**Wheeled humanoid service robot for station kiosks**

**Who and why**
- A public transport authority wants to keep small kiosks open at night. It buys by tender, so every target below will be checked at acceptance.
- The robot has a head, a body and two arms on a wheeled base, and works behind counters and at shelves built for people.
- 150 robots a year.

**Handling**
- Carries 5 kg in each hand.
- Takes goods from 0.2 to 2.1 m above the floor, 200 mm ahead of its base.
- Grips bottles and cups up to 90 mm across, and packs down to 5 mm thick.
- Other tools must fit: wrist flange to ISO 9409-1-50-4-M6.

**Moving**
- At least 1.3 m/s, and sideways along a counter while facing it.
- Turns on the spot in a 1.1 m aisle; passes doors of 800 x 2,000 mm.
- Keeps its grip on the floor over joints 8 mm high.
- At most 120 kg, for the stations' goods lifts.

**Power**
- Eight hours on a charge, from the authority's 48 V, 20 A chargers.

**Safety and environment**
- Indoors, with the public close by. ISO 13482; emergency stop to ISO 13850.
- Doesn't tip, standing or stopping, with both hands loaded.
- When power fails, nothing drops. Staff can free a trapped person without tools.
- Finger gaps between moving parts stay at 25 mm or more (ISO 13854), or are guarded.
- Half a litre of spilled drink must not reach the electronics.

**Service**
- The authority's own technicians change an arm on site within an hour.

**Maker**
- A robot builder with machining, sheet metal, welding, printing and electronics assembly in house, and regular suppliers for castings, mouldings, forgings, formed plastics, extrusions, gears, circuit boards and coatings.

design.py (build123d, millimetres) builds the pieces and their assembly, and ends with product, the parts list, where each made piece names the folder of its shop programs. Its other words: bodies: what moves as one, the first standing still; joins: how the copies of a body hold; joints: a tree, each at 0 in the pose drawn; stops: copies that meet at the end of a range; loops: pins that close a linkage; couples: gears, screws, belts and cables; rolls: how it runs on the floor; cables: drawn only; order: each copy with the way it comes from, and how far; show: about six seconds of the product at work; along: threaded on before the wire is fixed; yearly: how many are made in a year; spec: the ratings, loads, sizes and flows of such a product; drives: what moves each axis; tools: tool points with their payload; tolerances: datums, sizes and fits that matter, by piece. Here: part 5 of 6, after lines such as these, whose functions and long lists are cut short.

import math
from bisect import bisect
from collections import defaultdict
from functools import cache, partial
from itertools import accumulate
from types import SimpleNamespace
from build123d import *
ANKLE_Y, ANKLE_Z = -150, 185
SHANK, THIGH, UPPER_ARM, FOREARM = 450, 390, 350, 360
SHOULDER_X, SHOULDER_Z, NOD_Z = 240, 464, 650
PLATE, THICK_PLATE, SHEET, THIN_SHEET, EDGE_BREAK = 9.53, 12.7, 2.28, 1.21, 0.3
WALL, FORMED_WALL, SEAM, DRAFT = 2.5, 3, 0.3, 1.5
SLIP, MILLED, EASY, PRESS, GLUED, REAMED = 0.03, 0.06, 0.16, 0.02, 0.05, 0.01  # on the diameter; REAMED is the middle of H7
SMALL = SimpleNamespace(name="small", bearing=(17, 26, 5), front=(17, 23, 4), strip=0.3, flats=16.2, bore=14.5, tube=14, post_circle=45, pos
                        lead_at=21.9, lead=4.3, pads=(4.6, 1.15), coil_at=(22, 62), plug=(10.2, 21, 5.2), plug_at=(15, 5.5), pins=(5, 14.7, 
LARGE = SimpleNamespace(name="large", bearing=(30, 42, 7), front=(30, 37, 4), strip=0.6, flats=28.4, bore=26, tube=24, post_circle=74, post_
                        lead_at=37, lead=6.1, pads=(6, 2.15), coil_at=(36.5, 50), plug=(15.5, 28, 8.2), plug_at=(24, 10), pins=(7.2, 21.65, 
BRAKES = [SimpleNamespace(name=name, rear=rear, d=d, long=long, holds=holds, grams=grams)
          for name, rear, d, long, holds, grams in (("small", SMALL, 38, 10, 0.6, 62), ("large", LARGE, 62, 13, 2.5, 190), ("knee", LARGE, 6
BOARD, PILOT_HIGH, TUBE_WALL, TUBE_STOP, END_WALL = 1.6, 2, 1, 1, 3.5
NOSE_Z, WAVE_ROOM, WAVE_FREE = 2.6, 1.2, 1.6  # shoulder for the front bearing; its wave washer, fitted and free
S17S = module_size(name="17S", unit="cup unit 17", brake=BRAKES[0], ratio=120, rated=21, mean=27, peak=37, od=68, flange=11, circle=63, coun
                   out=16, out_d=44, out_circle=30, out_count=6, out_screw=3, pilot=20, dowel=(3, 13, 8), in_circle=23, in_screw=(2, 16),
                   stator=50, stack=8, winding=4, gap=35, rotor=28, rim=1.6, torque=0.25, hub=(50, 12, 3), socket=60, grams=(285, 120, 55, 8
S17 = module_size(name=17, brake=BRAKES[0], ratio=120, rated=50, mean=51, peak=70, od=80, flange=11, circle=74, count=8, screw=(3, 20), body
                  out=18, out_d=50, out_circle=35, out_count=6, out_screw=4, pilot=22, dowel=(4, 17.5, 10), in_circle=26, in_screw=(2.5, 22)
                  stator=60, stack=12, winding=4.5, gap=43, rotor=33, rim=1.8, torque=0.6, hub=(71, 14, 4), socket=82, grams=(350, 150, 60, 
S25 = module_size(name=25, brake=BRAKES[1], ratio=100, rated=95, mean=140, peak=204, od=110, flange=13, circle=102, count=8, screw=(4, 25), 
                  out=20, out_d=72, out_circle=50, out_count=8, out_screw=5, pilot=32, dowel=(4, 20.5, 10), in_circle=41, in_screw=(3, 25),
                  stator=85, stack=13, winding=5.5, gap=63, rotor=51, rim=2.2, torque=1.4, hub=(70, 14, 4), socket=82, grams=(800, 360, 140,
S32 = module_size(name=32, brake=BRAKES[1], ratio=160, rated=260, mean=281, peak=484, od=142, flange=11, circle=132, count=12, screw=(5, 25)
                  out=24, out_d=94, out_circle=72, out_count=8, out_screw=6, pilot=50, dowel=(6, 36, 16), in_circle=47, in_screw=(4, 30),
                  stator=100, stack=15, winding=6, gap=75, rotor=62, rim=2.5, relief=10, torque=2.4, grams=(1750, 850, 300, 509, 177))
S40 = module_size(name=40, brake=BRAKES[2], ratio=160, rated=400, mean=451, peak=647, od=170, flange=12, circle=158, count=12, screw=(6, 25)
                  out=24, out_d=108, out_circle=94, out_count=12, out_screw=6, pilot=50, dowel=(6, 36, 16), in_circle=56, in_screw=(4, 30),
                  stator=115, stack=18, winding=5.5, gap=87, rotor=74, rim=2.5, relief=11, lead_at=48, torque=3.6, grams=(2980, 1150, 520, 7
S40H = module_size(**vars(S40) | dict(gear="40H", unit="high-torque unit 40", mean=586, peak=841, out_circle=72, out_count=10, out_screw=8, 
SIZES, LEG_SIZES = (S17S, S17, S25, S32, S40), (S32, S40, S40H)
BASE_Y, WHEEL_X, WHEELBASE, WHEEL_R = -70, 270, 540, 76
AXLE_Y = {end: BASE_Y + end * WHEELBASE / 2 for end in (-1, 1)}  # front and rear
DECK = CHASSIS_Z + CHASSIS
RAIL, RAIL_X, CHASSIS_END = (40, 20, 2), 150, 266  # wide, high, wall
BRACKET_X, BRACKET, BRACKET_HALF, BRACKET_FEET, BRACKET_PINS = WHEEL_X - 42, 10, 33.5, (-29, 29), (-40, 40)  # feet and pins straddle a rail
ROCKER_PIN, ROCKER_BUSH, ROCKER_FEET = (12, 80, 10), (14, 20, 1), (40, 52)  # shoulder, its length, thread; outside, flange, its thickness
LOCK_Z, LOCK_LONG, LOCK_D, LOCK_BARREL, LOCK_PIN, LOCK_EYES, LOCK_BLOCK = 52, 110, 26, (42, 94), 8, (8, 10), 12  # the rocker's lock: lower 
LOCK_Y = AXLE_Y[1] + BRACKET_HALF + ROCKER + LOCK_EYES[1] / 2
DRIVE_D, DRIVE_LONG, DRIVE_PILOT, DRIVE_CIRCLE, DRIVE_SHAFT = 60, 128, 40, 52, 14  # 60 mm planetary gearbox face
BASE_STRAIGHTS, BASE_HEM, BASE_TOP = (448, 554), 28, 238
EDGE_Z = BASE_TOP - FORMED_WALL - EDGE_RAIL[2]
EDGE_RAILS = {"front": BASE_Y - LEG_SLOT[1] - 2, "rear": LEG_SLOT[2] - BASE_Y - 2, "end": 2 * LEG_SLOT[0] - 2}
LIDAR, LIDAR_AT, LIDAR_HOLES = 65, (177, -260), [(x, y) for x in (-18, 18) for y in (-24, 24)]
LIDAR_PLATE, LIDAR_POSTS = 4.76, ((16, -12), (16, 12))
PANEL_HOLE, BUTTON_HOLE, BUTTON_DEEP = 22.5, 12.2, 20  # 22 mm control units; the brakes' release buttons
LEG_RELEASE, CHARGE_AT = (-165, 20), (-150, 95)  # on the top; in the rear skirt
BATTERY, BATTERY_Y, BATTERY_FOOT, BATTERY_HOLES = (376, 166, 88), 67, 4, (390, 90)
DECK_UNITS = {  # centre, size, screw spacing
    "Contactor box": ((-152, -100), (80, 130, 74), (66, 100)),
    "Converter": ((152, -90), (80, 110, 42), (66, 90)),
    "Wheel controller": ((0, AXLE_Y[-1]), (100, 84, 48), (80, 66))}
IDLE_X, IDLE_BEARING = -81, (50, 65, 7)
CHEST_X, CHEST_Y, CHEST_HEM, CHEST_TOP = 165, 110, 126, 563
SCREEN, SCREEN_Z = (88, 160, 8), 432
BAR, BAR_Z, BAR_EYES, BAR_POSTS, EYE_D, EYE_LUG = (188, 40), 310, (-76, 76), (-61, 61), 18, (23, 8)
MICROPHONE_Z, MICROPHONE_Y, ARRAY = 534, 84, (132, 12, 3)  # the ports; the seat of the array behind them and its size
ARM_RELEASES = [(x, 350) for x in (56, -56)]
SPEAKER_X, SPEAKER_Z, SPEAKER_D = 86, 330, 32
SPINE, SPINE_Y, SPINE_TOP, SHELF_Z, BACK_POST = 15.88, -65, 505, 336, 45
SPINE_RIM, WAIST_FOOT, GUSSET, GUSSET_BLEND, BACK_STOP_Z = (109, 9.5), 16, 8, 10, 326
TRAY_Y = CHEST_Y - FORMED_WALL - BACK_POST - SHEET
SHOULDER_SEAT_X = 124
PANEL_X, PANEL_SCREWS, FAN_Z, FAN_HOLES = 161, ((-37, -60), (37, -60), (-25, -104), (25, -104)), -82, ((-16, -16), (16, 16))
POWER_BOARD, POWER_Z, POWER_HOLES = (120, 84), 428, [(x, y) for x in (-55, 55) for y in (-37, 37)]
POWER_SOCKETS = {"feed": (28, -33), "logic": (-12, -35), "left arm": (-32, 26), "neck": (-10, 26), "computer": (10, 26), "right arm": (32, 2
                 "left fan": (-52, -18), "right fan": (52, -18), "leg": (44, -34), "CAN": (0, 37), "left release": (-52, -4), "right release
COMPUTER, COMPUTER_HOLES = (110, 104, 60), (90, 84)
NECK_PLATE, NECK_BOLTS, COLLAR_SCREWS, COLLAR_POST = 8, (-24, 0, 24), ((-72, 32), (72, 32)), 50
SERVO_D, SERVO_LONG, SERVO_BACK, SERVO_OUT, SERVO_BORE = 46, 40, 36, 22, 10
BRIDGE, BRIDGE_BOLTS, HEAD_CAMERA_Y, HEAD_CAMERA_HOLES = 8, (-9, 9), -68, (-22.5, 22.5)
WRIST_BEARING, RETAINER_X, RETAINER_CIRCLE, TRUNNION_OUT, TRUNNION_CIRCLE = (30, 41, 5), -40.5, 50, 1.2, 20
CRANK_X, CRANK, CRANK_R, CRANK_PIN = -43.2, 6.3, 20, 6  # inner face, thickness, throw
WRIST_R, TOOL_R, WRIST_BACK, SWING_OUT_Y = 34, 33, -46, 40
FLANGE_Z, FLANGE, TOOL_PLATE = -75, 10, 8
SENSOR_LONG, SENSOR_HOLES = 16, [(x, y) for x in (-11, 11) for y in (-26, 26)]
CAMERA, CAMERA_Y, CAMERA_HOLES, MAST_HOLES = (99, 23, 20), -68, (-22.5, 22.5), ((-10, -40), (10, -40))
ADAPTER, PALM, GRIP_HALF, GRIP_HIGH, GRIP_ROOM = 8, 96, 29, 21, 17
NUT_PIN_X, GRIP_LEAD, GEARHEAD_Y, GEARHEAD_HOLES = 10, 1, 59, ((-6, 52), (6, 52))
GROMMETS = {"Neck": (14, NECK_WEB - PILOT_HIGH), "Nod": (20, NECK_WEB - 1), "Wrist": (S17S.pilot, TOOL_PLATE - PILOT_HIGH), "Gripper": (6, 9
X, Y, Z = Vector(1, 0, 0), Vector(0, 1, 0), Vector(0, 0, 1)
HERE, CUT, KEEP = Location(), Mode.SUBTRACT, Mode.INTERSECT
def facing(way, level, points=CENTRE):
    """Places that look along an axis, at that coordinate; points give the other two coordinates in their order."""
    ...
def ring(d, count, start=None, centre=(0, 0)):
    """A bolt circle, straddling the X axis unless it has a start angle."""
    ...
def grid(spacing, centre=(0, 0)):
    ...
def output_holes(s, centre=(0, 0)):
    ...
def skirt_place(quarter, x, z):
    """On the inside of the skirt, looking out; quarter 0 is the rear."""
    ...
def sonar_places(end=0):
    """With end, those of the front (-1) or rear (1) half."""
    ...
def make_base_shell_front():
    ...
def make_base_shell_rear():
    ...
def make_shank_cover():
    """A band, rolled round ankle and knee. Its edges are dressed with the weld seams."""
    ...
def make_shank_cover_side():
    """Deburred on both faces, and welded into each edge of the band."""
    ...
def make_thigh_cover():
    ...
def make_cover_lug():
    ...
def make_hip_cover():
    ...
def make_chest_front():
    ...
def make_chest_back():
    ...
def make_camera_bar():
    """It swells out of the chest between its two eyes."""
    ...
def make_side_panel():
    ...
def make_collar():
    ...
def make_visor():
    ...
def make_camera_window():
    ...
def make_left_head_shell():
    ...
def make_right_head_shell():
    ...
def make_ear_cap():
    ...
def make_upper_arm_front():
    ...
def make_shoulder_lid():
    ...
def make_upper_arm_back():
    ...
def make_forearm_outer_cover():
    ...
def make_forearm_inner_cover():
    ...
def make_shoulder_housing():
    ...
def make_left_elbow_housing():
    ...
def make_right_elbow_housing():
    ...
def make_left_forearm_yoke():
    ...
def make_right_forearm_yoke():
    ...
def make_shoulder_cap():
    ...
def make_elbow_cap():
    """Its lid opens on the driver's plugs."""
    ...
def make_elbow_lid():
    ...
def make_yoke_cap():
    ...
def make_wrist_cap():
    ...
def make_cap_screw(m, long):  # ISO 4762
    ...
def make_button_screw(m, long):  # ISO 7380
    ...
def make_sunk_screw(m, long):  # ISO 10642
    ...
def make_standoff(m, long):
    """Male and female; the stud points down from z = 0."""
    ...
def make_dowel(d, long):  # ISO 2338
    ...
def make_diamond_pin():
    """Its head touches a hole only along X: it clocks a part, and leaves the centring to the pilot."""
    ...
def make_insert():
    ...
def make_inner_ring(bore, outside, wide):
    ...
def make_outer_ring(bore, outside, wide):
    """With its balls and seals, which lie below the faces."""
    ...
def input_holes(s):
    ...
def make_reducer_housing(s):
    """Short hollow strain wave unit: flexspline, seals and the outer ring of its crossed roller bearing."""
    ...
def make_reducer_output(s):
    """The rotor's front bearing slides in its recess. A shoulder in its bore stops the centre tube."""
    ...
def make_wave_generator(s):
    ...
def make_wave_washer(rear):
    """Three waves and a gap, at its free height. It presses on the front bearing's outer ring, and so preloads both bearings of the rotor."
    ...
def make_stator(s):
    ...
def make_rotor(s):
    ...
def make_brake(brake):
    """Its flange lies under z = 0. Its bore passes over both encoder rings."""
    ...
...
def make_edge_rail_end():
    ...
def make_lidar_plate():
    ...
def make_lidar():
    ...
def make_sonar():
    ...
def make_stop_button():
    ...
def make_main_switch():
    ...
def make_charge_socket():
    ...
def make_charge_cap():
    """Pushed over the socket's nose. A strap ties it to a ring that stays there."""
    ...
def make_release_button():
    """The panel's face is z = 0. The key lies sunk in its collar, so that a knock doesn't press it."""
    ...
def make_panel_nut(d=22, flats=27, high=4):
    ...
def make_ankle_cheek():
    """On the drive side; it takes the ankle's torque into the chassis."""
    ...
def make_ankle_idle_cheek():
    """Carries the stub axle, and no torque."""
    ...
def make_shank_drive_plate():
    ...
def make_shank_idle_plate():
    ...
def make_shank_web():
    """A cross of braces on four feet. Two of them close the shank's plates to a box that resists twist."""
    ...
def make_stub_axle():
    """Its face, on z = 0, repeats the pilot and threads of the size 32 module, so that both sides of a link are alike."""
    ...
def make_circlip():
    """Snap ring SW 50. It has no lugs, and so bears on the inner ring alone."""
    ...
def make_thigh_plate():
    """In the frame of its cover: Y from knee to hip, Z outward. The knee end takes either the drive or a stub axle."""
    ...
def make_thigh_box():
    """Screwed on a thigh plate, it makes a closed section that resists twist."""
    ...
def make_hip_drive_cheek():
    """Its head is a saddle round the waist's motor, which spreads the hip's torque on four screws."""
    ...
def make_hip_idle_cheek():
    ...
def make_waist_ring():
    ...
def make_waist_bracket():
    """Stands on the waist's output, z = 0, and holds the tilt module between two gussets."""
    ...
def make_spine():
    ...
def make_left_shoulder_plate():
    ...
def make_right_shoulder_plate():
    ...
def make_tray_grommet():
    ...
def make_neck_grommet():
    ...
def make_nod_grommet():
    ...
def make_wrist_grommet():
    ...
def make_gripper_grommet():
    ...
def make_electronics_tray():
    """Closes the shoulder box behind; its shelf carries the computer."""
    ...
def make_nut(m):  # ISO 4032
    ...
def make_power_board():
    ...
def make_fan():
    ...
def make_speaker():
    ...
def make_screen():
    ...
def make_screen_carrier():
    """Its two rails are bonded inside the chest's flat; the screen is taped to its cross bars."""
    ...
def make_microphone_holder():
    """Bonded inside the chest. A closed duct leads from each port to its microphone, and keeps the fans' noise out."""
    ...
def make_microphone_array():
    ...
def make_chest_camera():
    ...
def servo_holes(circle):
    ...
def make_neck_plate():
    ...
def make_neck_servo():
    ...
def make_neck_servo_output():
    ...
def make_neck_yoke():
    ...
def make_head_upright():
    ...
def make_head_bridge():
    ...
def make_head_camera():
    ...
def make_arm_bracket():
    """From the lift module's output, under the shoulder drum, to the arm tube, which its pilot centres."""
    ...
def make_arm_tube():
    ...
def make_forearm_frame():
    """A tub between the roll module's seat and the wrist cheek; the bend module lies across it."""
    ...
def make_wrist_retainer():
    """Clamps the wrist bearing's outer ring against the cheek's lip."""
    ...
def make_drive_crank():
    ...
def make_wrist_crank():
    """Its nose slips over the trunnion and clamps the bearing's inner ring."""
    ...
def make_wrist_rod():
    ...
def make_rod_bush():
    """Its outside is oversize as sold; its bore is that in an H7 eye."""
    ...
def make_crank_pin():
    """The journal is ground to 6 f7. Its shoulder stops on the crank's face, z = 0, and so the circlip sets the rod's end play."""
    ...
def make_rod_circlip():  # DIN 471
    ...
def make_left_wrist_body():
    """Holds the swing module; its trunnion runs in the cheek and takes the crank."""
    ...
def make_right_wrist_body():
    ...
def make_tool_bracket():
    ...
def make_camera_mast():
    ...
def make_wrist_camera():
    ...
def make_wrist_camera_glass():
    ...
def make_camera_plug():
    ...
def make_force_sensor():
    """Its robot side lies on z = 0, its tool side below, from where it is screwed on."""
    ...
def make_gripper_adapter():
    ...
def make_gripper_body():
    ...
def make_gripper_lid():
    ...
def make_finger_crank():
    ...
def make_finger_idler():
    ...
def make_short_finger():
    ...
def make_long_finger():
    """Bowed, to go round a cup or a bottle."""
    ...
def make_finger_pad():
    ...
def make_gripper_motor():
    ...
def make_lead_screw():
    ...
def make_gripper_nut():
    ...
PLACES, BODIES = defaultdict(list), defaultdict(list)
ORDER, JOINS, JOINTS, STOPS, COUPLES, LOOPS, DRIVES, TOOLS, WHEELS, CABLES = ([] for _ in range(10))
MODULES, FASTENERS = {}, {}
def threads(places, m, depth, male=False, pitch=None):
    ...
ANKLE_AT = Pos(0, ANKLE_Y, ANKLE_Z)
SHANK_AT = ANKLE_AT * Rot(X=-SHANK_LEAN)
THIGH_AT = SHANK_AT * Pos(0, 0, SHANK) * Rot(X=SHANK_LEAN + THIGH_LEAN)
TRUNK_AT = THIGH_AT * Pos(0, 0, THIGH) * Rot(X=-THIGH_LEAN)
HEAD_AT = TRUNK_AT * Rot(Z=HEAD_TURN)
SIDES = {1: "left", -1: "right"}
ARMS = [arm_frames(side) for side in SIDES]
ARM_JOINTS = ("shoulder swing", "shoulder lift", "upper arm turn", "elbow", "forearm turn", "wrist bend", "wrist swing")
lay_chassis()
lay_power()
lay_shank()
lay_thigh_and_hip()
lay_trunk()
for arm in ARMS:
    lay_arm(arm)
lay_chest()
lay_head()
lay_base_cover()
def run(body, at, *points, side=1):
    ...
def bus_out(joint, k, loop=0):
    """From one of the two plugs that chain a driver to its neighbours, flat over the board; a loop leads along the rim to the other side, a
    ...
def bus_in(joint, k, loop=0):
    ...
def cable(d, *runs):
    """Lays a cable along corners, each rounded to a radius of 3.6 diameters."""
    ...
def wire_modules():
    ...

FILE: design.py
def wire_base():
    battery, (contactor, converter, _) = DECK + BATTERY[2], (DECK + size[2] for _, size, _ in DECK_UNITS.values())
    on, panel, outlets = lambda *points, side=1: run("base", HERE, *points, side=side), BASE_TOP - 42, AXLE_Y[-1] + DECK_UNITS["Wheel controller"][1][1] / 2
    cable(13, on((-140, 25, battery), (-140, 25, 170), (-140, -58, 170), (-140, -58, contactor)))
    cable(6, run("base", skirt_place(0, *CHARGE_AT), (0, 0, FORMED_WALL - 42), (0, 0, -60)), on((-155, 250, 135), (-165, -50, 135), (-165, -50, contactor)))
    cable(3, on((*LEG_RELEASE, BASE_TOP - BUTTON_DEEP), (*LEG_RELEASE, 175), (-165, -100, 175), (-165, -100, contactor)))
    cable(4, on((-165, 170, panel), (-165, 170, 155), (-175, -70, 155), (-175, -70, contactor)))
    cable(4, on((165, 170, panel), (165, 170, 165), (118, 252, 165), (-130, 250, 165), (-154, 150, 145), (-154, -85, 145), (-154, -85, contactor)))
    cable(3, on((-115, BASE_Y - 10, EDGE_Z), (-115, BASE_Y - 10, 200), (-120, BASE_Y - 10, 150), (-120, BASE_Y - 10, contactor)))
    cable(3, on((-115, BASE_Y + 10, EDGE_Z), (-115, BASE_Y + 10, 200), (-120, BASE_Y + 10, 150), (-120, BASE_Y + 10, contactor)))
    cable(10, on((-140, -165, 76), (-140, -194, 76), (-10, -194, 76), (-10, outlets, 76)))
    cable(5, on((-112, -112, 72), (112, -112, 72)))
    cable(4, on((140, -145, 72), (140, -190, 72), (10, -190, 72), (10, outlets, 72)))
    cable(5, on((*LIDAR_AT, BASE_TOP - FORMED_WALL + LIDAR_PLATE), (*LIDAR_AT, 190), (150, -110, 150), (150, -110, converter)))
    for side in SIDES:
        cable(7, on((50, AXLE_Y[-1] - 4, WHEEL_R), (BRACKET_X - DRIVE_LONG, AXLE_Y[-1] - 4, WHEEL_R), side=side))
        cable(7, on((36, outlets, 78), (36, -222, 78), (202, -222, 84), (202, -60, 130), (202, 100, 138), (200, AXLE_Y[1], 140), side=side),
              run("rocker", HERE, (200, AXLE_Y[1], WHEEL_R + DRIVE_D / 2), side=side))
    valve = LOCK_Z + LOCK_BARREL[1] - 14
    cable(3, on((-184, -50, contactor), (-184, -50, 145), (-184, 262, 150), (110, 262, 150), (125, 295, valve)), run("lock barrel", HERE, (RAIL_X, 295, valve), (RAIL_X, LOCK_Y + LOCK_D / 2 + 18, valve)))
    sonars = sorted(sonar_places(), key=lambda at: math.atan2(at.position.Y - BASE_Y, at.position.X) % math.tau)
    tails = [run("base", at, (0, 0, -12), (0, 0, -24)) for at in sonars]
    for k, (a, b) in enumerate(zip(tails, tails[1:])):
        side, end = math.copysign(1, a[0][1].X), math.copysign(1, a[0][1].Y - BASE_Y)
        over_wheel = on(*((x, BASE_Y + end * y, 185) for x, y in ((295, 160), (275, 330), (110, 350))), side=side)[::round(side * end)]
        cable(3, a, over_wheel * (1 - k % 2), b[::-1])
    cable(3, tails[-1], on((250, -120, 65), (192, -120, 65)))


def wire_leg():
    """The leg's bus passes the drives of knee and hip, on the left; the trunk's feed, the data line and the stop loop pass the stub axles, on the right."""
    contactor = DECK + DECK_UNITS["Contactor box"][1][2] - ANKLE_Z
    base, shank, knee, thigh, hip, waist, trunk = (partial(run, body, at) for body, at in (
        ("base", ANKLE_AT), ("shank", SHANK_AT), ("shank", SHANK_AT * Pos(0, 0, SHANK)), ("thigh", THIGH_AT), ("hip", TRUNK_AT), ("waist", TRUNK_AT), ("trunk", TRUNK_AT)))
    cable(8, base((-145, 20, contactor), (-145, 9, 4), (-100, 14, 4)), shank((-56, 14, 11), (-57, -44, -41)), bus_in("ankle", 1))
    cable(8, bus_out("ankle", -1), shank((-62, -58, -40), (-56, -22, 90)), bus_in("knee", -1))
    cable(8, bus_out("knee", 1, 26), knee((-59, -6, 8)), thigh((133, 1, -8), (133, -6, THIGH)), hip((-40, 7, 7)), bus_in("hip", -1, 24))
    cable(8, bus_out("hip", 1), hip((-36, 71, -20), (-45, 47, 51), (-39, -24, 68)), bus_in("waist turn", 1))
    cable(8, bus_out("waist turn", -1, 28), hip((9, -3, 73)), waist((-9, -1, 205), (-38, 44, 227)), bus_in("waist tilt", 1))
    cable(9, base((-165, 14, contactor), (-165, -2, -3), (-100, -2, -2)), shank((-48, 0, -2)), knee((-58, 0, 1)), thigh((-135, 1, 0), (-134, 0, THIGH)),
          hip((-42, 0, 0), (-40, 16, 53), (-2, 6, 67)), waist((-1, 4, 220), (-28, 72, 220), (-30, 76, 265)), trunk((-36, 87, 334), (-30, 101, 362), (-28, 99, 393)), power_socket("feed"))
    cable(4, base((122, 5, -113), (122, -30, -113), (-124, -30, -113), (-126, -24, -45), (-128, -8, -12), (-100, -8, -12)), shank((-58, -12, -6)), knee((-62, -12, 0)), thigh((-130, -10, 0), (-130, -10, THIGH)),
          hip((-46, -10, 0), (-46, -4, 52), (6, 6, 65)), waist((4, 7, 210), (-32, 74, 207), (-42, 74, 265)), trunk((-76, 40, 315), (-76, 25, 352), (-COMPUTER[0] / 2, 25, 352)))
    cable(3, base((-180, 14, contactor), (-184, -7, 12), (-101, -6, 12)), shank((-62, -12, 6)), knee((-62, 12, 0)), thigh((-130, 10, 0), (-130, 10, THIGH)),
          hip((-46, 10, 0), (-46, 14, 52), (-1, -8, 74)), waist((-6, -6, 222), (-5, 56, 220)), trunk((0, 54, BACK_STOP_Z), (0, CHEST_Y - 42, BACK_STOP_Z)))
    cable(3, trunk((-28, 100, 388), (12, 96, 393)), power_socket("logic"))  # leaves the trunk feed's sleeve
    cable(3, power_socket("leg"), trunk((-44, 90, 394), (-68, 86, 385), (-56, 76, 325), (-5, 50, 255)), waist((-5, 30, 255)))


def power_socket(name):
    x, z = POWER_SOCKETS[name]
    return run("trunk", TRUNK_AT, (-x, TRAY_Y + SHEET + 8 + BOARD + 4, POWER_Z + z))


def wire_trunk():
    on, top = lambda *points, side=1: run("trunk", TRUNK_AT, *points, side=side), SHELF_Z + COMPUTER[2]
    cable(5, power_socket("computer"), on((-10, 98, 454), (-10, 98, 484), (-10, 35, 484), (-10, 35, top)))
    cable(4, power_socket("CAN"), on((0, 96, 463), (0, 96, 487), (0, 42, 485), (0, 42, top)))
    cable(3, power_socket("neck"), on((10, 94, 454), (10, 94, 483), (7, 0, 483), (7, 0, SPINE_TOP + NECK_PLATE)))
    cable(3, on((-3.3, 0, SPINE_TOP + 16), (-3, 0, 535)), run("neck", HEAD_AT, (-3, 0, NOD_Z - SERVO_D / 2)))
    cable(4, on((0, -30, top), (0, -30, SCREEN_Z), (0, SCREEN[2] - CHEST_Y, SCREEN_Z)))
    cable(3, on((1, 0, top), (1, 0, 530)), run("neck", HEAD_AT, (1, 0, 572), (-12, 24, 590), (-35, 20, 612), (-36, 0, NOD_Z)),
          run("head", HEAD_AT, (37, 0, NOD_Z), (37, 0, 690), (34, -30, 712), (30, -36, 735), (30, HEAD_CAMERA_Y + 10, 735)))
    cable(3, on((44, ARRAY[2] - MICROPHONE_Y, MICROPHONE_Z), (44, -40, MICROPHONE_Z), (40, -46, top)))
    for (side, name), (x, z) in zip(SIDES.items(), ARM_RELEASES):
        cable(2.5, on((x, CHEST_Y - BUTTON_DEEP, z), (x, 76, z)), on((74, 76, z + 12), (72, 88, 424), (52, 88, 424), side=side), power_socket(name + " release"))
        cable(2.5, on((BAR_EYES[1], -89.5, BAR_Z), (BAR_EYES[1], -82, BAR_Z), (27, -85, 359), (28, -COMPUTER[1] / 2, 358), side=side))
        cable(2.5, on((SPEAKER_X, SPINE_Y - SPINE + 12, SPEAKER_Z), (SPEAKER_X, -40, SPEAKER_Z), (80, -30, 360), (COMPUTER[0] / 2, -30, 360), side=side))
        cable(2.5, on((SHOULDER_SEAT_X, 0, SHOULDER_Z + FAN_Z), (90, 0, SHOULDER_Z + FAN_Z), (80, 88, 398), (50, 88, 410), side=side), power_socket(name + " fan"))


def wire_arm(a):
    """The bus goes from driver to driver; the camera's lead goes the same way in one length. At the wrist each has a loop that pays out as the wrist bends back."""
    side, top = a.side, SHELF_Z + COMPUTER[2] - SHOULDER_Z
    links = (("shoulder", a.shoulder), ("upper arm", a.upper), ("elbow housing", a.elbow), ("yoke", a.yoke), ("forearm", a.fore), ("wrist", a.wrist), ("hand", a.hand))
    trunk, shoulder, upper, elbow, yoke, fore, wrist, hand = (partial(run, body, at, side=side) for body, at in
                                                              (("trunk", TRUNK_AT * Pos(0, 0, SHOULDER_Z)), *((f"{a.name} {link}", at) for link, at in links)))
    swing, lift, twist, fold, roll, bend, wave = (f"{a.name} {joint}" for joint in ARM_JOINTS)
    cable(5, power_socket(a.name + " arm"), trunk((32, 98, -10), (24, 98, 23), (21, 47, 14), (18, 26, 33)), bus_in(swing, -side))
    cable(5, bus_out(swing, side, 18), trunk((28, 0, 0)), shoulder((-48, 1, 11), (-43, 56, -1)), bus_in(lift, -side))
    cable(5, bus_out(lift, side, 14), shoulder((3, 53, 1)), upper((3, -71, -1), (2, -69, -40), (3, -57, -61), (3, -16, -61), (-4, 22, -64)), bus_in(twist, side))
    cable(5, bus_out(twist, -side, 11), upper((2, -5, -56)), elbow((1, 18, 150), (-12, 11, 60), (-12, 8, 36), (-45, -1, 35)), bus_in(fold, -side))
    cable(5, bus_out(fold, side, 12), elbow((-63, 3, -2)), yoke((51, 3, -2), (47, 6, -29), (3, 16, -89)), fore((2, 2, -111), (3, 1, -170)), bus_in(roll, -side, 11))
    cable(5, bus_out(roll, side), fore((45, -15, -184)), bus_in(bend, -side))
    cable(5, bus_out(bend, side), fore((43, -16, -204), (45, -6, -258), (8, -2, -258), (2, -3, -291), (44, -6, -294), (46, 30, -315), (48, 14, -352)),
          wrist((54, -41, 0), (26, -41, 1), (5, -48, 24)), bus_in(wave, -side))
    cable(5, bus_out(wave, side, 9), wrist((-4, -42, -2)), hand((5, 65, -1), (0, 60, FLANGE_Z - 5), (0, TOOL_R, FLANGE_Z - 5)))
    cable(3, run(a.name + " hand", a.grip, (TOOL_R, -12, 0), (44, -12, 0), (42, 40, 0), (10.5, 40, 0)))
    cable(3, trunk((22, 6, top), (22, 5, 0)), shoulder((-49.5, 0, -3), (-47, 46, -3), (-3, 46, 0)), upper((-2.5, -71, 0), (-2.5, -71, -36), (-2.5, -57, -62), (-2.5, -1, -62)),
          elbow((-2.5, 14, 150), (-13, 1, 60), (-18, -1.5, 37.3), (-58, -2, 32), (-58, -2.5, 0)), yoke((47, -2.5, 0), (47, 1, -28), (0, 13, -89)),
          fore((-1, -2, -110), (-1, 2.5, -184), (42, 0, -190), (40, 2, -256), (5, 3, -260), (5, 3, -287), (0, -26, -289)), run(a.name + " forearm", a.fore, (30, -40, -289)),
          run(a.name + " hand", a.hand, (30, -84, 0), (-88, -76, -20), (-88, CAMERA_Y, FLANGE_Z + FLANGE - 9), (-CAMERA[0] / 2 - 18, CAMERA_Y, FLANGE_Z + FLANGE - 9)))


wire_modules()
wire_base()
wire_leg()
wire_trunk()
for arm in ARMS:
    wire_arm(arm)

# ================================================================ pieces
WHITE, BLACK, SILVER = "#e4e7e6 plastic", "#17181b plastic", "satin anodised aluminium"
ALU, CAST = "aluminium 6061-T6", "aluminium A356"

MADE = [
    ("ABS", WHITE, "Base shell front", "Base shell rear", "Thigh cover", "Chest front", "Chest back"),
    ("PC-ABS", WHITE, "Left head shell", "Right head shell", "Upper arm front", "Upper arm back", "Shoulder lid", "Forearm outer cover", "Forearm inner cover"),
    ("PC-ABS", BLACK, "Hip cover", "Collar"),
    ("ABS", BLACK, "Leg well"),
    ("ABS", "chrome", "Visor"),
    ("PC", "#050507 plastic", "Camera window"),
    ("ABS", "#cfd3d4 plastic", "Ear cap"),
    ("PA12", "#c9cacc paint", "Camera bar"),
    ("PA12", "grey plastic", "Screen carrier", "Microphone holder", "Cover lug"),
    ("mild steel S235", "black paint", "Chassis", "Chassis rail", "Cross rail", "Axle rail"),
    ("stainless steel 304", "stainless steel", "Wrist rod"),
    ("stainless steel 420", "ground steel", "Crank pin"),
    ("aluminium 5052-H32", "#17181b paint", "Shank cover", "Shank cover side"),
    ("aluminium 6063-T6", "aluminium", *("Edge rail " + kind for kind in EDGE_RAILS)),
    ("aluminium 5052-H32", "aluminium", "Electronics tray", "Camera mast"),
    (CAST, "#222326 paint", "Shoulder housing"),
    (CAST, "#c6c8ca paint", "Left elbow housing", "Right elbow housing", "Left forearm yoke", "Right forearm yoke"),
    (ALU, "black anodised aluminium", "Thigh plate", "Shoulder cap", "Ankle cheek", "Ankle idle cheek", "Side panel"),
    (ALU, SILVER, "Elbow cap", "Elbow lid", "Yoke cap", "Wrist cap", "Forearm frame", "Left wrist body", "Right wrist body", "Tool bracket", "Gripper adapter", "Gripper body", "Gripper lid",
     "Short finger", "Long finger"),
    ("aluminium 7075-T6", SILVER, "Finger crank", "Finger idler"),
    (ALU, "aluminium", "Wheel bracket", "Rocker end", "Rocker plate", "Rocker horn plate", "Rocker block", "Lock block", "Base post", "Lidar plate", "Thigh box", "Wrist retainer",
     "Shank drive plate", "Shank idle plate", "Shank web", "Hip drive cheek", "Hip idle cheek", "Waist ring", "Waist bracket", "Spine",
     "Left shoulder plate", "Right shoulder plate", "Neck plate", "Neck yoke", "Head upright", "Head bridge", "Arm bracket", "Arm tube",
     *(f"{piece} {s.name}" for s in SIZES for piece in ("Motor housing", "Centre tube"))),
    ("aluminium 7075-T6", "aluminium", "Stub axle", "Drive crank", "Wrist crank", "Hub 17S", "Hub 17", "Hub 25", *(f"Rotor shaft {s.name}" for s in SIZES)),
    ("brass C360", "brass", "Gripper nut"),
    ("silicone", "#8e9396 rubber", "Finger pad"),
    ("FR4", "green", "Driver board small", "Driver board large", "Power board")]
PIECES = {name: {"folder": name.lower().replace(" ", "_"), "material": material, "finish": finish} for material, finish, *names in MADE for name in names}
PIECES.update(FASTENERS)
PIECES.update({"Insert": {"bought": "INSERT M3x4"}, **{f"Nut M{m}": {"bought": f"ISO4032 M{m}"} for m in (3, 4, 10)}})


def buy(unit, *parts):
    """The parts of one bought unit: (piece, material, finish, grams, lists of threads)."""
    for piece, material, finish, grams, *tapped in parts:
        PIECES[piece] = {"bought": unit, "material": material, "finish": finish, "grams": grams, **({"threads": sum(tapped, [])} if tapped else {})}


for s in (*SIZES, S40H):
    buy(f"strain wave reducer, short hollow {s.unit} with crossed roller bearing, seals and seats for an input bearing, {s.ratio} to 1, {s.mean} N m mean, {s.peak} N m peak",
        (f"Reducer housing {s.gear}", "alloy steel", "grey steel", s.grams[0]),
        (f"Reducer output {s.gear}", "bearing steel", "bright steel", s.grams[1], threads(facing(Z, s.out, output_holes(s)), s.out_screw, 2 * s.out_screw + 1)),
        (f"Wave generator {s.gear}", "alloy steel", "bright steel", s.grams[2], threads(facing(-Z, s.input_z, input_holes(s)), s.in_screw[0], 2.5 * s.in_screw[0])))
    buy(f"frameless torque motor {s.stator} x {s.stack}, bore {s.rotor}, {s.torque} N m, 48 V",
        (f"Stator {s.name}", "laminated silicon steel and copper", "copper", s.grams[3]), (f"Rotor {s.name}", "steel ring with neodymium magnets", "nickel", s.grams[4]))
for brake in BRAKES:
    buy(f"slim spring-applied brake {brake.holds} N m, 48 V, hub {brake.rear.bearing[0]} with two flats",
        (f"Brake {brake.name}", "steel", "zinc steel", brake.grams), (f"Brake disc {brake.name}", "steel with friction lining", "grey steel", brake.grams // 5))
for rear, connector, plug_grams in ((SMALL, "XT30, 20 A", 3), (LARGE, "XT60, 35 A", 8)):
    buy(f"keyed power connector {connector}, right-angle board socket and plug", (f"Bus connector {rear.name}", "PA6", "yellow plastic", plug_grams))
    buy(f"wave spring washer for a {rear.front[1]} bore, strip {rear.strip}, {WAVE_FREE} high", (f"Wave washer {rear.name}", "spring steel", "blackened steel", round(rear.front[1] * rear.strip / 28.5, 2)))
    PIECES[f"Wave washer {rear.name}"]["flexible"] = True
    for piece, bore in (("Motor", rear.bearing[0]), ("Output", rear.tube)):
        buy(f"absolute magnetic encoder ring {rear.ring}, bore {bore}", (f"{piece} encoder ring {rear.name}", "steel with a magnetised rim", "blackened steel", round(0.016 * (rear.ring ** 2 - bore ** 2))))
for piece, unit, grams in (("Rotor bearing small", "sealed ball bearing 6803, 17 x 26 x 5", 8), ("Rotor bearing large", "thin section bearing 30 x 42 x 7, radial, 2.9 kN", 26),
                           ("Front bearing small", "sealed thin section bearing 6703, 17 x 23 x 4", 4), ("Front bearing large", "sealed thin section bearing 6706, 30 x 37 x 4", 8),
                           ("Leg bearing", "thin section bearing 50 x 65 x 7, radial, 6.1 kN", 52), ("Wrist bearing", "slim crossed roller bearing RAU 3005, 30 x 41 x 5", 22)):
    buy(unit, (f"{piece} outer ring", "bearing steel", "ground steel", round(0.6 * grams)), (f"{piece} inner ring", "bearing steel", "ground steel", round(0.4 * grams)))
buy("servo gear motor 48 V 200 W with planetary gearbox 16 to 1, encoder and parking brake 0.12 N m",
    ("Wheel motor", "aluminium and steel", "black paint", 1450, threads(facing(Z, 0, ring(DRIVE_CIRCLE, 4)), 5, 9)), ("Wheel shaft", "steel", "bright steel", 110, threads(facing(Z, WHEEL_X - BRACKET_X + 5), 5, 12)))
buy("mecanum wheel 152 mm with ten free rollers, heavy duty, 90 kg, keyed bore 14", ("Wheel hub left hand", "aluminium", "aluminium", 400), ("Wheel hub right hand", "aluminium", "aluminium", 400),
    ("Wheel roller", "polyurethane on ball bearings", "dark grey rubber", 36))
buy("lithium battery 48 V 40 Ah, 13 x 8 cells 21700 of 5 Ah, with management, protection and thermistor", ("Battery", "cased unit", "black plastic", 10000))
for piece, unit, finish, grams in (("Contactor box", "safety contactor unit 48 V 80 A with an instant changeover and an off-delayed contactor, safe outputs, radio stop receiver, seven fuses, precharge, braking clamp and a release battery 48 V 0.5 Ah",
                                    "grey plastic", 1130),
                                   ("Converter", "DC converter 48 V to 24 V 150 W with sensor hub and inertial unit", "aluminium", 380),
                                   ("Wheel controller", "four-axis servo controller 48 V 4 x 15 A with CAN and ramped safe stop", "aluminium", 420)):
    buy(unit, (piece, "cased unit", finish, grams, threads(facing(-Z, 0, grid(DECK_UNITS[piece][2])), 4, 8)))
for half in ("front", "rear"):
    buy(f"pressure-sensitive safety edge, self-adhesive hollow EPDM profile 15 x 20, mitred to the {half} U",
        ("Slot edge " + half, "rubber EPDM", "black rubber", round(0.18 * (2 * EDGE_RAILS[half] + EDGE_RAILS["end"]))))
buy("hydraulic locking damper, stroke 12, holds 2 kN, with a normally closed solenoid valve 24 V 6 W",
    ("Lock barrel", "aluminium and steel", "black anodised aluminium", 170), ("Lock rod", "steel", "bright steel", 35))
buy("shoulder screw 8 x 10, M6, 12.9", ("Lock screw", "alloy steel", "blackened steel", 11, threads(facing(Z, -LOCK_EYES[1]), 6, 11, True)))
buy("self-adhesive polyurethane strip 25 x 90 x 2, 90 Shore A", ("Rocker buffer", "polyurethane", "black rubber", 5))
buy("push-in drain hose 14 x 100", ("Drain hose", "silicone", "black rubber", 9))
buy("shoulder screw 12 x 80, M10, 12.9", ("Rocker pin", "alloy steel", "blackened steel", 95, threads(facing(Z, -ROCKER_PIN[1]), ROCKER_PIN[2], 16, True, 1.5)))
buy("flanged composite plain bush 12 x 14 x 7", ("Rocker bush", "steel with PTFE lining", "grey steel", 3))
buy("shaft circlip DIN 471 6 x 0.7, groove 5.7 x 0.8", ("Rod circlip", "spring steel", "blackened steel", 0.14))
buy("hardened and ground diamond locating pin 4 x 10, shank m6, head g6", ("Diamond pin", "hardened steel", "ground steel", 0.8))
buy("composite plain bush 6 x 8 x 3", ("Rod bush", "steel with PTFE lining", "grey steel", 0.5))
for piece, unit, finish in (("Stop button", "emergency stop button 22 mm, 40 mm head, two channels", "red plastic"), ("Main switch", "latching main switch 22 mm", "stainless steel"),
                            ("Charge socket", "charge socket 22 mm, 60 V 20 A", "black plastic")):
    buy(unit, (piece, "PA6", finish, 45, threads([HERE], 22, 16, True, 1)))
buy("shaft circlip without lugs SW 50, groove 48.8 x 1.6", ("Circlip", "spring steel", "blackened steel", 4))
for long in (32, 40):
    buy(f"hardened and ground dowel pin ISO 8734 3 m6 x {long}", (f"Dowel 3x{long}", "hardened steel", "ground steel", 2))
for rear in (SMALL, LARGE):
    buy(f"silicone lead bush for a {rear.lead} hole", (f"Lead bush {rear.name}", "silicone", "black rubber", 0.1))
for name, (hole, _) in GROMMETS.items():
    buy(f"rubber grommet for a {hole} hole", (name + " grommet", "rubber", "black rubber", 1))
buy("rubber edge grommet for a 68 x 18 slot", ("Tray grommet", "rubber", "black rubber", 2))
buy("panel nut M22 x 1", ("Panel nut", "brass", "nickel", 8, threads([HERE], 22, 4, pitch=1)))
buy("tethered sealing cap for a 22 mm socket", ("Charge cap", "rubber EPDM", "black rubber", 4))
buy("sealed momentary push button 12 mm with guard collar, 60 V 2 A", ("Release button", "PA6", "black plastic", 6, threads([HERE], 12, 10, True, 0.75)))
buy("panel nut M12 x 0.75", ("Button nut", "brass", "nickel", 1, threads([HERE], 12, 2.5, pitch=0.75)))
buy("3D lidar 360 degrees, 24 V 7 W", ("Lidar", "aluminium", "dark grey paint", 265, threads(facing(-Z, 0, LIDAR_HOLES), 3, 6)))
buy("ultrasonic range sensor 16 mm", ("Sonar", "ABS", "black plastic", 8))
buy("embedded computer 275 TOPS with heat sink, fan and four CAN ports, 24 V 60 W", ("Computer", "aluminium", "dark grey paint", 870, threads(facing(-Z, 0, grid(COMPUTER_HOLES)), 4, 8)))
buy("reading head for two magnetic encoder rings, 3.3 V", ("Encoder head", "epoxy", "black plastic", 1))
buy("fan 40 x 10, 24 V 1 W", ("Fan", "PBT", "black plastic", 14))
buy("speaker 32 mm, 4 ohm 3 W", ("Speaker", "steel and paper", "black plastic", 22))
buy("linear array of four microphones at 40 mm, USB 5 V 0.5 W, with self-adhesive gasket", ("Microphone array", "FR4", "black plastic", 8))
buy("touch screen 6.25 inch, 5 V 3 W", ("Screen", "glass", "#23253c plastic", 150))
buy("wide-angle camera module 18 mm", ("Chest camera", "aluminium and glass", "black plastic", 12))
buy("stereo camera module, 60 mm base", ("Head camera", "aluminium and glass", "black plastic", 60, threads(facing(-Z, 0, [(x, 0) for x in HEAD_CAMERA_HOLES]), 3, 6)))
buy("depth camera 99 x 23 x 20, with a USB lead that ends in a 6 mm round plug", ("Wrist camera", "aluminium", "aluminium", 62, threads(facing(-Z, 0, [(x, 0) for x in CAMERA_HOLES]), 3, 5)),
    ("Wrist camera glass", "PC", "#050507 plastic", 6), ("Camera plug", "PVC", "black plastic", 4))
buy("hollow servo actuator 46 mm, 48 V 30 W, 50 to 1, 3.5 N m, with driver, absolute encoder and spring-applied brake 0.03 N m",
    ("Neck servo", "aluminium and steel", "black anodised aluminium", 200, threads(facing(-Z, 0, servo_holes(SERVO_BACK)), 3, 7)),
    ("Neck servo output", "steel", "bright steel", 40, threads(facing(Z, SERVO_LONG, servo_holes(SERVO_OUT)), 3, 7)))
buy("six-axis force sensor 300 N, 66 x 16, with a fused 3 A tool outlet", ("Force sensor", "aluminium", "aluminium", 150, threads(facing(-Z, -SENSOR_LONG, SENSOR_HOLES), 4, 7.5)))
buy("servo gear motor 22 mm, 48 V 25 W, 900 rpm, with driver, thrust bearing and lead screw 6 x 1 with a hexagon socket",
    ("Gripper motor", "steel", "black paint", 105, threads(facing(-Z, -GRIP_ROOM, GEARHEAD_HOLES), 3, 7)),
    ("Lead screw", "stainless steel", "bright steel", 8, threads(facing(Z, PALM - 8 - GEARHEAD_Y), 6, PALM - 9 - GEARHEAD_Y, True)))

# The holes for the two pins that drive the wrist are reamed from the trunnion and from its seat in the crank, once these are clocked in on the mill.
DOWEL_POSITION, TRUNNION_DOWELS, TRUNNION_R = 0.015, (-TRUNNION_CIRCLE / 2, TRUNNION_CIRCLE / 2), WRIST_BEARING[0] / 2
TOLERANCES = {"Wrist crank": {"datums": [[TRUNNION_R + 1, 0, CRANK_X - RETAINER_X], [TRUNNION_R, 0, CRANK_X - RETAINER_X + 1]],
                              "features": [{"at": [x, 0, CRANK / 2], "position": DOWEL_POSITION} for x in TRUNNION_DOWELS]}}
for side, name in SIDES.items():
    TOLERANCES[f"{name.title()} wrist body"] = {"datums": [[side * (RETAINER_X + WRIST_BEARING[2]), TRUNNION_R + 1, 0], [side * RETAINER_X, TRUNNION_R - SLIP / 2, 0]],
                                                "features": [{"at": [side * RETAINER_X, y, 0], "position": DOWEL_POSITION} for y in TRUNNION_DOWELS]}

SCENES = [
    {"move": {"roll": 200, "ankle": 22, "knee": 40, "hip": 18, "neck nod": 10}, "seconds": 1.5},
    {"move": {"waist turn": 60, "neck turn": 25, "left shoulder swing": -95, "left shoulder lift": 20, "left elbow": 50, "left wrist bend": 40, "right shoulder lift": 15}, "seconds": 2},
    {"move": {"left grip": 10}, "seconds": 0.8},
    {"move": {"waist turn": -10, "waist tilt": 4, "neck turn": 0, "ankle": 0, "knee": 0, "hip": 0, "left shoulder swing": -65, "left upper arm turn": -20, "left elbow": 25, "left forearm turn": 15, "left wrist swing": 20,
              "right shoulder swing": -60, "right upper arm turn": 15, "right elbow": 20, "right forearm turn": 60, "right wrist bend": 30, "right wrist swing": 20, "right grip": 14}, "seconds": 2},
    {"move": {"left grip": 0, "right grip": 0, "waist tilt": 0, "neck nod": 0}, "seconds": 1}]
AT_REST = {"move": {drive["joint"]: 0 for drive in DRIVES if "wheel" not in drive["joint"]}}
SHOW = list(accumulate(SCENES, lambda last, scene: {**scene, "move": last["move"] | scene["move"]}, initial=AT_REST))[1:]


def copies(piece, shape):
    return [at * shape for at in PLACES[piece]]


if __name__ == "__main__":
    assembly = Compound(children=[
        *copies("Chassis", make_chassis()),  # Chassis
        *copies("Chassis rail", make_chassis_rail()),  # Chassis rail
        *copies("Cross rail", make_cross_rail()),  # Cross rail
        *copies("Axle rail", make_axle_rail()),  # Axle rail
        *copies("Dowel 5x10", make_dowel(5, 10)),  # Dowel 5x10
        *copies("Wheel bracket", make_wheel_bracket()),  # Wheel bracket
        *copies("Wheel motor", make_wheel_motor()),  # Wheel motor
        *copies("Wheel shaft", make_wheel_shaft()),  # Wheel shaft
        *copies("Cap screw M5x12", make_cap_screw(5, 12)),  # Cap screw M5x12
        *copies("Wheel roller", make_wheel_roller()),  # Wheel roller
        *copies("Wheel hub left hand", make_wheel_hub(1)),  # Wheel hub left hand
        *copies("Cap screw M5x16", make_cap_screw(5, 16)),  # Cap screw M5x16
        *copies("Wheel hub right hand", make_wheel_hub(-1)),  # Wheel hub right hand
        *copies("Rocker plate", make_rocker_plate()),  # Rocker plate
        *copies("Rocker horn plate", make_rocker_horn_plate()),  # Rocker horn plate
        *copies("Rocker bush", make_rocker_bush()),  # Rocker bush
        *copies("Dowel 5x12", make_dowel(5, 12)),  # Dowel 5x12
        *copies("Rocker end", make_rocker_end()),  # Rocker end
        *copies("Rocker block", make_rocker_block()),  # Rocker block
        *copies("Rocker pin", make_rocker_pin()),  # Rocker pin
        *copies("Nut M10", make_nut(10)),  # Nut M10
        *copies("Rocker buffer", make_rocker_buffer()),  # Rocker buffer
        *copies("Cap screw M6x16", make_cap_screw(6, 16)),  # Cap screw M6x16
        *copies("Lock barrel", make_lock_barrel()),  # Lock barrel
        *copies("Lock rod", make_lock_rod()),  # Lock rod
        *copies("Lock screw", make_lock_screw()),  # Lock screw
        *copies("Lock block", make_lock_block()),  # Lock block
        *copies("Dowel 8x20", make_dowel(8, 20)),  # Dowel 8x20
        *copies("Contactor box", make_boxed_unit(*DECK_UNITS["Contactor box"][1:])),  # Contactor box
        *copies("Cap screw M4x10", make_cap_screw(4, 10)),  # Cap screw M4x10
        *copies("Converter", make_boxed_unit(*DECK_UNITS["Converter"][1:])),  # Converter
        *copies("Wheel controller", make_boxed_unit(*DECK_UNITS["Wheel controller"][1:])),  # Wheel controller
        *copies("Battery", make_battery()),  # Battery
        *copies("Standoff M4x90", make_standoff(4, 90)),  # Standoff M4x90
        *copies("Leg well", make_leg_well()),  # Leg well
        *copies("Button screw M4x8", make_button_screw(4, 8)),  # Button screw M4x8
        *copies("Drain hose", make_drain_hose()),  # Drain hose
        *copies("Base post", make_base_post()),  # Base post
        *copies("Lidar plate", make_lidar_plate()),  # Lidar plate
        *copies("Sunk screw M5x12", make_sunk_screw(5, 12)),  # Sunk screw M5x12
        *copies("Lidar", make_lidar()),  # Lidar
        *copies("Cap screw M3x10", make_cap_screw(3, 10)),  # Cap screw M3x10
        *copies("Shank drive plate", make_shank_drive_plate()),  # Shank drive plate
        *copies("Shank web", make_shank_web()),  # Shank web
        *copies("Cap screw M6x20", make_cap_screw(6, 20)),  # Cap screw M6x20
        *copies("Shank idle plate", make_shank_idle_plate()),  # Shank idle plate
        *copies("Leg bearing outer ring", make_outer_ring(*IDLE_BEARING)),  # Leg bearing outer ring
        *copies("Leg bearing inner ring", make_inner_ring(*IDLE_BEARING)),  # Leg bearing inner ring
        *copies("Stub axle", make_stub_axle()),  # Stub axle
        *copies("Circlip", make_circlip()),  # Circlip
        *copies("Reducer housing 32", make_reducer_housing(S32)),  # Reducer housing 32
        *copies("Reducer output 32", make_reducer_output(S32)),  # Reducer output 32
        *copies("Wave generator 32", make_wave_generator(S32)),  # Wave generator 32
        *copies("Dowel 6x16", make_dowel(6, 16)),  # Dowel 6x16
        *copies("Rotor shaft 32", make_rotor_shaft_32()),  # Rotor shaft 32
        *copies("Cap screw M4x30", make_cap_screw(4, 30)),  # Cap screw M4x30
        *copies("Rotor 32", make_rotor(S32)),  # Rotor 32
        *copies("Motor housing 32", make_motor_housing_32()),  # Motor housing 32
        *copies("Rotor bearing large outer ring", make_outer_ring(*LARGE.bearing)),  # Rotor bearing large outer ring
        *copies("Rotor bearing large inner ring", make_inner_ring(*LARGE.bearing)),  # Rotor bearing large inner ring
        *copies("Front bearing large outer ring", make_outer_ring(*LARGE.front)),  # Front bearing large outer ring
        *copies("Front bearing large inner ring", make_inner_ring(*LARGE.front)),  # Front bearing large inner ring
        *copies("Wave washer large", make_wave_washer(LARGE)),  # Wave washer large
        *copies("Lead bush large", make_lead_bush(LARGE)),  # Lead bush large
        *copies("Stator 32", make_stator(S32)),  # Stator 32
        *copies("Brake large", make_brake(BRAKES[1])),  # Brake large
        *copies("Brake disc large", make_brake_disc(BRAKES[1])),  # Brake disc large
        *copies("Standoff M3x18", make_standoff(3, 18)),  # Standoff M3x18
        *copies("Motor encoder ring large", make_motor_ring(LARGE)),  # Motor encoder ring large
        *copies("Centre tube 32", make_centre_tube_32()),  # Centre tube 32
        *copies("Output encoder ring large", make_output_ring(LARGE)),  # Output encoder ring large
        *copies("Driver board large", make_driver_board_large()),  # Driver board large
        *copies("Bus connector large", make_bus_connector(LARGE)),  # Bus connector large
        *copies("Encoder head", make_encoder_head()),  # Encoder head
        *copies("Cap screw M3x6", make_cap_screw(3, 6)),  # Cap screw M3x6
        *copies("Cap screw M5x25", make_cap_screw(5, 25)),  # Cap screw M5x25
        *copies("Reducer housing 40", make_reducer_housing(S40)),  # Reducer housing 40
        *copies("Reducer output 40", make_reducer_output(S40)),  # Reducer output 40
        *copies("Wave generator 40", make_wave_generator(S40)),  # Wave generator 40
        *copies("Reducer housing 40H", make_reducer_housing(S40H)),  # Reducer housing 40H
        *copies("Reducer output 40H", make_reducer_output(S40H)),  # Reducer output 40H
        *copies("Wave generator 40H", make_wave_generator(S40H)),  # Wave generator 40H
        *copies("Rotor shaft 40", make_rotor_shaft_40()),  # Rotor shaft 40
        *copies("Rotor 40", make_rotor(S40)),  # Rotor 40
        *copies("Motor housing 40", make_motor_housing_40()),  # Motor housing 40
        *copies("Stator 40", make_stator(S40)),  # Stator 40
        *copies("Brake knee", make_brake(BRAKES[2])),  # Brake knee
        *copies("Brake disc knee", make_brake_disc(BRAKES[2])),  # Brake disc knee
        *copies("Standoff M3x25", make_standoff(3, 25)),  # Standoff M3x25
        *copies("Cap screw M6x25", make_cap_screw(6, 25)),  # Cap screw M6x25
        *copies("Centre tube 40", make_centre_tube_40()),  # Centre tube 40
        *copies("Standoff M4x24", make_standoff(4, 24)),  # Standoff M4x24
        *copies("Standoff M4x9", make_standoff(4, 9)),  # Standoff M4x9
        *copies("Shank cover", make_shank_cover()),  # Shank cover
        *copies("Shank cover side", make_shank_cover_side()),  # Shank cover side
        *copies("Ankle cheek", make_ankle_cheek()),  # Ankle cheek
        *copies("Cap screw M8x25", make_cap_screw(8, 25)),  # Cap screw M8x25
        *copies("Ankle idle cheek", make_ankle_idle_cheek()),  # Ankle idle cheek
        *copies("Waist ring", make_waist_ring()),  # Waist ring
        *copies("Dowel 5x16", make_dowel(5, 16)),  # Dowel 5x16
        *copies("Hip drive cheek", make_hip_drive_cheek()),  # Hip drive cheek
        *copies("Hip idle cheek", make_hip_idle_cheek()),  # Hip idle cheek
        *copies("Reducer housing 25", make_reducer_housing(S25)),  # Reducer housing 25
        *copies("Reducer output 25", make_reducer_output(S25)),  # Reducer output 25
        *copies("Wave generator 25", make_wave_generator(S25)),  # Wave generator 25
        *copies("Dowel 4x10", make_dowel(4, 10)),  # Dowel 4x10
        *copies("Rotor shaft 25", make_rotor_shaft_25()),  # Rotor shaft 25
        *copies("Cap screw M3x25", make_cap_screw(3, 25)),  # Cap screw M3x25
        *copies("Rotor 25", make_rotor(S25)),  # Rotor 25
        *copies("Motor housing 25", make_motor_housing_25()),  # Motor housing 25
        *copies("Stator 25", make_stator(S25)),  # Stator 25
        *copies("Centre tube 25", make_centre_tube_25()),  # Centre tube 25
        *copies("Cap screw M4x25", make_cap_screw(4, 25)),  # Cap screw M4x25
        *copies("Thigh plate", make_thigh_plate()),  # Thigh plate
        *copies("Thigh box", make_thigh_box()),  # Thigh box
        *copies("Thigh cover", make_thigh_cover()),  # Thigh cover
        *copies("Cover lug", make_cover_lug()),  # Cover lug
        *copies("Cap screw M4x12", make_cap_screw(4, 12)),  # Cap screw M4x12
        *copies("Hip cover", make_hip_cover()),  # Hip cover
        *copies("Button screw M3x8", make_button_screw(3, 8)),  # Button screw M3x8
        *copies("Waist bracket", make_waist_bracket()),  # Waist bracket
        *copies("Spine", make_spine()),  # Spine
        *copies("Left shoulder plate", make_left_shoulder_plate()),  # Left shoulder plate
        *copies("Speaker", make_speaker()),  # Speaker
        *copies("Right shoulder plate", make_right_shoulder_plate()),  # Right shoulder plate
        *copies("Cap screw M5x20", make_cap_screw(5, 20)),  # Cap screw M5x20
        *copies("Neck plate", make_neck_plate()),  # Neck plate
        *copies("Neck servo", make_neck_servo()),  # Neck servo
        *copies("Neck servo output", make_neck_servo_output()),  # Neck servo output
        *copies("Cap screw M3x12", make_cap_screw(3, 12)),  # Cap screw M3x12
        *copies("Standoff M3x50", make_standoff(3, 50)),  # Standoff M3x50
        *copies("Fan", make_fan()),  # Fan
        *copies("Cap screw M3x16", make_cap_screw(3, 16)),  # Cap screw M3x16
        *copies("Standoff M3x37", make_standoff(3, 37)),  # Standoff M3x37
        *copies("Side panel", make_side_panel()),  # Side panel
        *copies("Shoulder housing", make_shoulder_housing()),  # Shoulder housing
        *copies("Shoulder cap", make_shoulder_cap()),  # Shoulder cap
        *copies("Cap screw M3x8", make_cap_screw(3, 8)),  # Cap screw M3x8
        *copies("Arm bracket", make_arm_bracket()),  # Arm bracket
        *copies("Arm tube", make_arm_tube()),  # Arm tube
        *copies("Reducer housing 17", make_reducer_housing(S17)),  # Reducer housing 17
        *copies("Reducer output 17", make_reducer_output(S17)),  # Reducer output 17
        *copies("Wave generator 17", make_wave_generator(S17)),  # Wave generator 17
        *copies("Rotor shaft 17", make_rotor_shaft_17()),  # Rotor shaft 17
        *copies("Cap screw M2.5x22", make_cap_screw(2.5, 22)),  # Cap screw M2.5x22
        *copies("Rotor 17", make_rotor(S17)),  # Rotor 17
        *copies("Motor housing 17", make_motor_housing_17()),  # Motor housing 17
        *copies("Rotor bearing small outer ring", make_outer_ring(*SMALL.bearing)),  # Rotor bearing small outer ring
        *copies("Rotor bearing small inner ring", make_inner_ring(*SMALL.bearing)),  # Rotor bearing small inner ring
        *copies("Front bearing small outer ring", make_outer_ring(*SMALL.front)),  # Front bearing small outer ring
        *copies("Front bearing small inner ring", make_inner_ring(*SMALL.front)),  # Front bearing small inner ring
        *copies("Wave washer small", make_wave_washer(SMALL)),  # Wave washer small
        *copies("Lead bush small", make_lead_bush(SMALL)),  # Lead bush small
        *copies("Stator 17", make_stator(S17)),  # Stator 17
        *copies("Brake small", make_brake(BRAKES[0])),  # Brake small
        *copies("Brake disc small", make_brake_disc(BRAKES[0])),  # Brake disc small
        *copies("Standoff M2.5x15", make_standoff(2.5, 15)),  # Standoff M2.5x15
        *copies("Motor encoder ring small", make_motor_ring(SMALL)),  # Motor encoder ring small
        *copies("Centre tube 17", make_centre_tube_17()),  # Centre tube 17
        *copies("Output encoder ring small", make_output_ring(SMALL)),  # Output encoder ring small
        *copies("Driver board small", make_driver_board_small()),  # Driver board small
        *copies("Bus connector small", make_bus_connector(SMALL)),  # Bus connector small
        *copies("Cap screw M3x20", make_cap_screw(3, 20)),  # Cap screw M3x20
        *copies("Hub 17", make_hub_17()),  # Hub 17
        *copies("Cap screw M4x16", make_cap_screw(4, 16)),  # Cap screw M4x16
        *copies("Left elbow housing", make_left_elbow_housing()),  # Left elbow housing
        *copies("Sunk screw M4x12", make_sunk_screw(4, 12)),  # Sunk screw M4x12
        *copies("Elbow cap", make_elbow_cap()),  # Elbow cap
        *copies("Elbow lid", make_elbow_lid()),  # Elbow lid
        *copies("Sunk screw M3x6", make_sunk_screw(3, 6)),  # Sunk screw M3x6
        *copies("Left forearm yoke", make_left_forearm_yoke()),  # Left forearm yoke
        *copies("Yoke cap", make_yoke_cap()),  # Yoke cap
        *copies("Cap screw M2.5x8", make_cap_screw(2.5, 8)),  # Cap screw M2.5x8
        *copies("Forearm frame", make_forearm_frame()),  # Forearm frame
        *copies("Reducer housing 17S", make_reducer_housing(S17S)),  # Reducer housing 17S
        *copies("Reducer output 17S", make_reducer_output(S17S)),  # Reducer output 17S
        *copies("Wave generator 17S", make_wave_generator(S17S)),  # Wave generator 17S
        *copies("Dowel 3x8", make_dowel(3, 8)),  # Dowel 3x8
        *copies("Rotor shaft 17S", make_rotor_shaft_17s()),  # Rotor shaft 17S
        *copies("Cap screw M2x16", make_cap_screw(2, 16)),  # Cap screw M2x16
        *copies("Rotor 17S", make_rotor(S17S)),  # Rotor 17S
        *copies("Motor housing 17S", make_motor_housing_17s()),  # Motor housing 17S
        *copies("Stator 17S", make_stator(S17S)),  # Stator 17S
        *copies("Centre tube 17S", make_centre_tube_17s()),  # Centre tube 17S
        *copies("Cap screw M2.5x20", make_cap_screw(2.5, 20)),  # Cap screw M2.5x20
        *copies("Hub 17S", make_hub_17s()),  # Hub 17S
        *copies("Wrist bearing outer ring", make_outer_ring(*WRIST_BEARING)),  # Wrist bearing outer ring
        *copies("Wrist bearing inner ring", make_inner_ring(*WRIST_BEARING)),  # Wrist bearing inner ring
        *copies("Wrist retainer", make_wrist_retainer()),  # Wrist retainer
        *copies("Sunk screw M3x8", make_sunk_screw(3, 8)),  # Sunk screw M3x8
        *copies("Left wrist body", make_left_wrist_body()),  # Left wrist body
        *copies("Drive crank", make_drive_crank()),  # Drive crank
        *copies("Wrist crank", make_wrist_crank()),  # Wrist crank
        *copies("Wrist rod", make_wrist_rod()),  # Wrist rod
        *copies("Rod bush", make_rod_bush()),  # Rod bush
        *copies("Crank pin", make_crank_pin()),  # Crank pin
        *copies("Rod circlip", make_rod_circlip()),  # Rod circlip
        *copies("Wrist cap", make_wrist_cap()),  # Wrist cap
        *copies("Sunk screw M3x10", make_sunk_screw(3, 10)),  # Sunk screw M3x10
        *copies("Upper arm front", make_upper_arm_front()),  # Upper arm front
        *copies("Shoulder lid", make_shoulder_lid()),  # Shoulder lid
        *copies("Upper arm back", make_upper_arm_back()),  # Upper arm back
        *copies("Forearm outer cover", make_forearm_outer_cover()),  # Forearm outer cover
        *copies("Forearm inner cover", make_forearm_inner_cover()),  # Forearm inner cover
        *copies("Gripper body", make_gripper_body()),  # Gripper body
        *copies("Gripper grommet", make_gripper_grommet()),  # Gripper grommet
        *copies("Gripper motor", make_gripper_motor()),  # Gripper motor
        *copies("Lead screw", make_lead_screw()),  # Lead screw
        *copies("Gripper nut", make_gripper_nut()),  # Gripper nut
        *copies("Dowel 3x32", make_dowel(3, 32)),  # Dowel 3x32
        *copies("Button screw M3x10", make_button_screw(3, 10)),  # Button screw M3x10
        *copies("Long finger", make_long_finger()),  # Long finger
        *copies("Finger pad", make_finger_pad()),  # Finger pad
        *copies("Finger crank", make_finger_crank()),  # Finger crank
        *copies("Finger idler", make_finger_idler()),  # Finger idler
        *copies("Dowel 3x40", make_dowel(3, 40)),  # Dowel 3x40
        *copies("Gripper lid", make_gripper_lid()),  # Gripper lid
        *copies("Gripper adapter", make_gripper_adapter()),  # Gripper adapter
        *copies("Diamond pin", make_diamond_pin()),  # Diamond pin
        *copies("Tool bracket", make_tool_bracket()),  # Tool bracket
        *copies("Wrist grommet", make_wrist_grommet()),  # Wrist grommet
        *copies("Force sensor", make_force_sensor()),  # Force sensor
        *copies("Camera mast", make_camera_mast()),  # Camera mast
        *copies("Wrist camera", make_wrist_camera()),  # Wrist camera
        *copies("Wrist camera glass", make_wrist_camera_glass()),  # Wrist camera glass
        *copies("Camera plug", make_camera_plug()),  # Camera plug
        *copies("Hub 25", make_hub_25()),  # Hub 25
        *copies("Right elbow housing", make_right_elbow_housing()),  # Right elbow housing
        *copies("Right forearm yoke", make_right_forearm_yoke()),  # Right forearm yoke
        *copies("Right wrist body", make_right_wrist_body()),  # Right wrist body
        *copies("Short finger", make_short_finger()),  # Short finger
        *copies("Camera bar", make_camera_bar()),  # Camera bar
        *copies("Chest camera", make_chest_camera()),  # Chest camera
        *copies("Insert", make_insert()),  # Insert

        *copies("Chest front", make_chest_front()),  # Chest front
        *copies("Screen carrier", make_screen_carrier()),  # Screen carrier
        *copies("Screen", make_screen()),  # Screen
        *copies("Microphone holder", make_microphone_holder()),  # Microphone holder
        *copies("Microphone array", make_microphone_array()),  # Microphone array
        *copies("Electronics tray", make_electronics_tray()),  # Electronics tray
        *copies("Tray grommet", make_tray_grommet()),  # Tray grommet
        *copies("Standoff M3x8", make_standoff(3, 8)),  # Standoff M3x8
        *copies("Nut M3", make_nut(3)),  # Nut M3
        *copies("Standoff M4x45", make_standoff(4, 45)),  # Standoff M4x45
        *copies("Nut M4", make_nut(4)),  # Nut M4
        *copies("Power board", make_power_board()),  # Power board
        *copies("Computer", make_boxed_unit(COMPUTER, COMPUTER_HOLES)),  # Computer
        *copies("Chest back", make_chest_back()),  # Chest back
        *copies("Stop button", make_stop_button()),  # Stop button
        *copies("Panel nut", make_panel_nut()),  # Panel nut
        *copies("Neck yoke", make_neck_yoke()),  # Neck yoke
        *copies("Neck grommet", make_neck_grommet()),  # Neck grommet
        *copies("Nod grommet", make_nod_grommet()),  # Nod grommet
        *copies("Head upright", make_head_upright()),  # Head upright
        *copies("Collar", make_collar()),  # Collar
        *copies("Head bridge", make_head_bridge()),  # Head bridge
        *copies("Head camera", make_head_camera()),  # Head camera
        *copies("Left head shell", make_left_head_shell()),  # Left head shell
        *copies("Ear cap", make_ear_cap()),  # Ear cap
        *copies("Right head shell", make_right_head_shell()),  # Right head shell
        *copies("Visor", make_visor()),  # Visor
        *copies("Camera window", make_camera_window()),  # Camera window
        *copies("Base shell front", make_base_shell_front()),  # Base shell front
        *copies("Edge rail front", make_edge_rail_front()),  # Edge rail front
        *copies("Edge rail rear", make_edge_rail_rear()),  # Edge rail rear
        *copies("Edge rail end", make_edge_rail_end()),  # Edge rail end
        *copies("Button screw M4x10", make_button_screw(4, 10)),  # Button screw M4x10
        *copies("Slot edge front", make_slot_edge(-1)),  # Slot edge front
        *copies("Sonar", make_sonar()),  # Sonar
        *copies("Button screw M5x12", make_button_screw(5, 12)),  # Button screw M5x12
        *copies("Base shell rear", make_base_shell_rear()),  # Base shell rear
        *copies("Slot edge rear", make_slot_edge(1)),  # Slot edge rear
        *copies("Main switch", make_main_switch()),  # Main switch
        *copies("Charge socket", make_charge_socket()),  # Charge socket
        *copies("Charge cap", make_charge_cap()),  # Charge cap
        *copies("Release button", make_release_button()),  # Release button
        *copies("Button nut", make_panel_nut(12, 14, 2.5)),  # Button nut
    ])

product = {
    "name": "Wheeled humanoid shop robot",
    "yearly": 150,
    # The ranges are those of the single axes. The controller keeps the links apart, and the centre of mass so far inside the wheels that the robot bears 0.115 g.
    # The rocker is free only for travel with the arms stowed; with the arms out it is locked, and the speed is held to 0.3 m/s.
    "pieces": PIECES, "bodies": dict(BODIES), "joins": JOINS, "joints": JOINTS, "stops": STOPS, "couples": COUPLES, "loops": LOOPS, "drives": DRIVES, "tools": TOOLS,
    "rolls": {"along": [0, -1, 0], "wheels": WHEELS}, "tolerances": TOLERANCES,
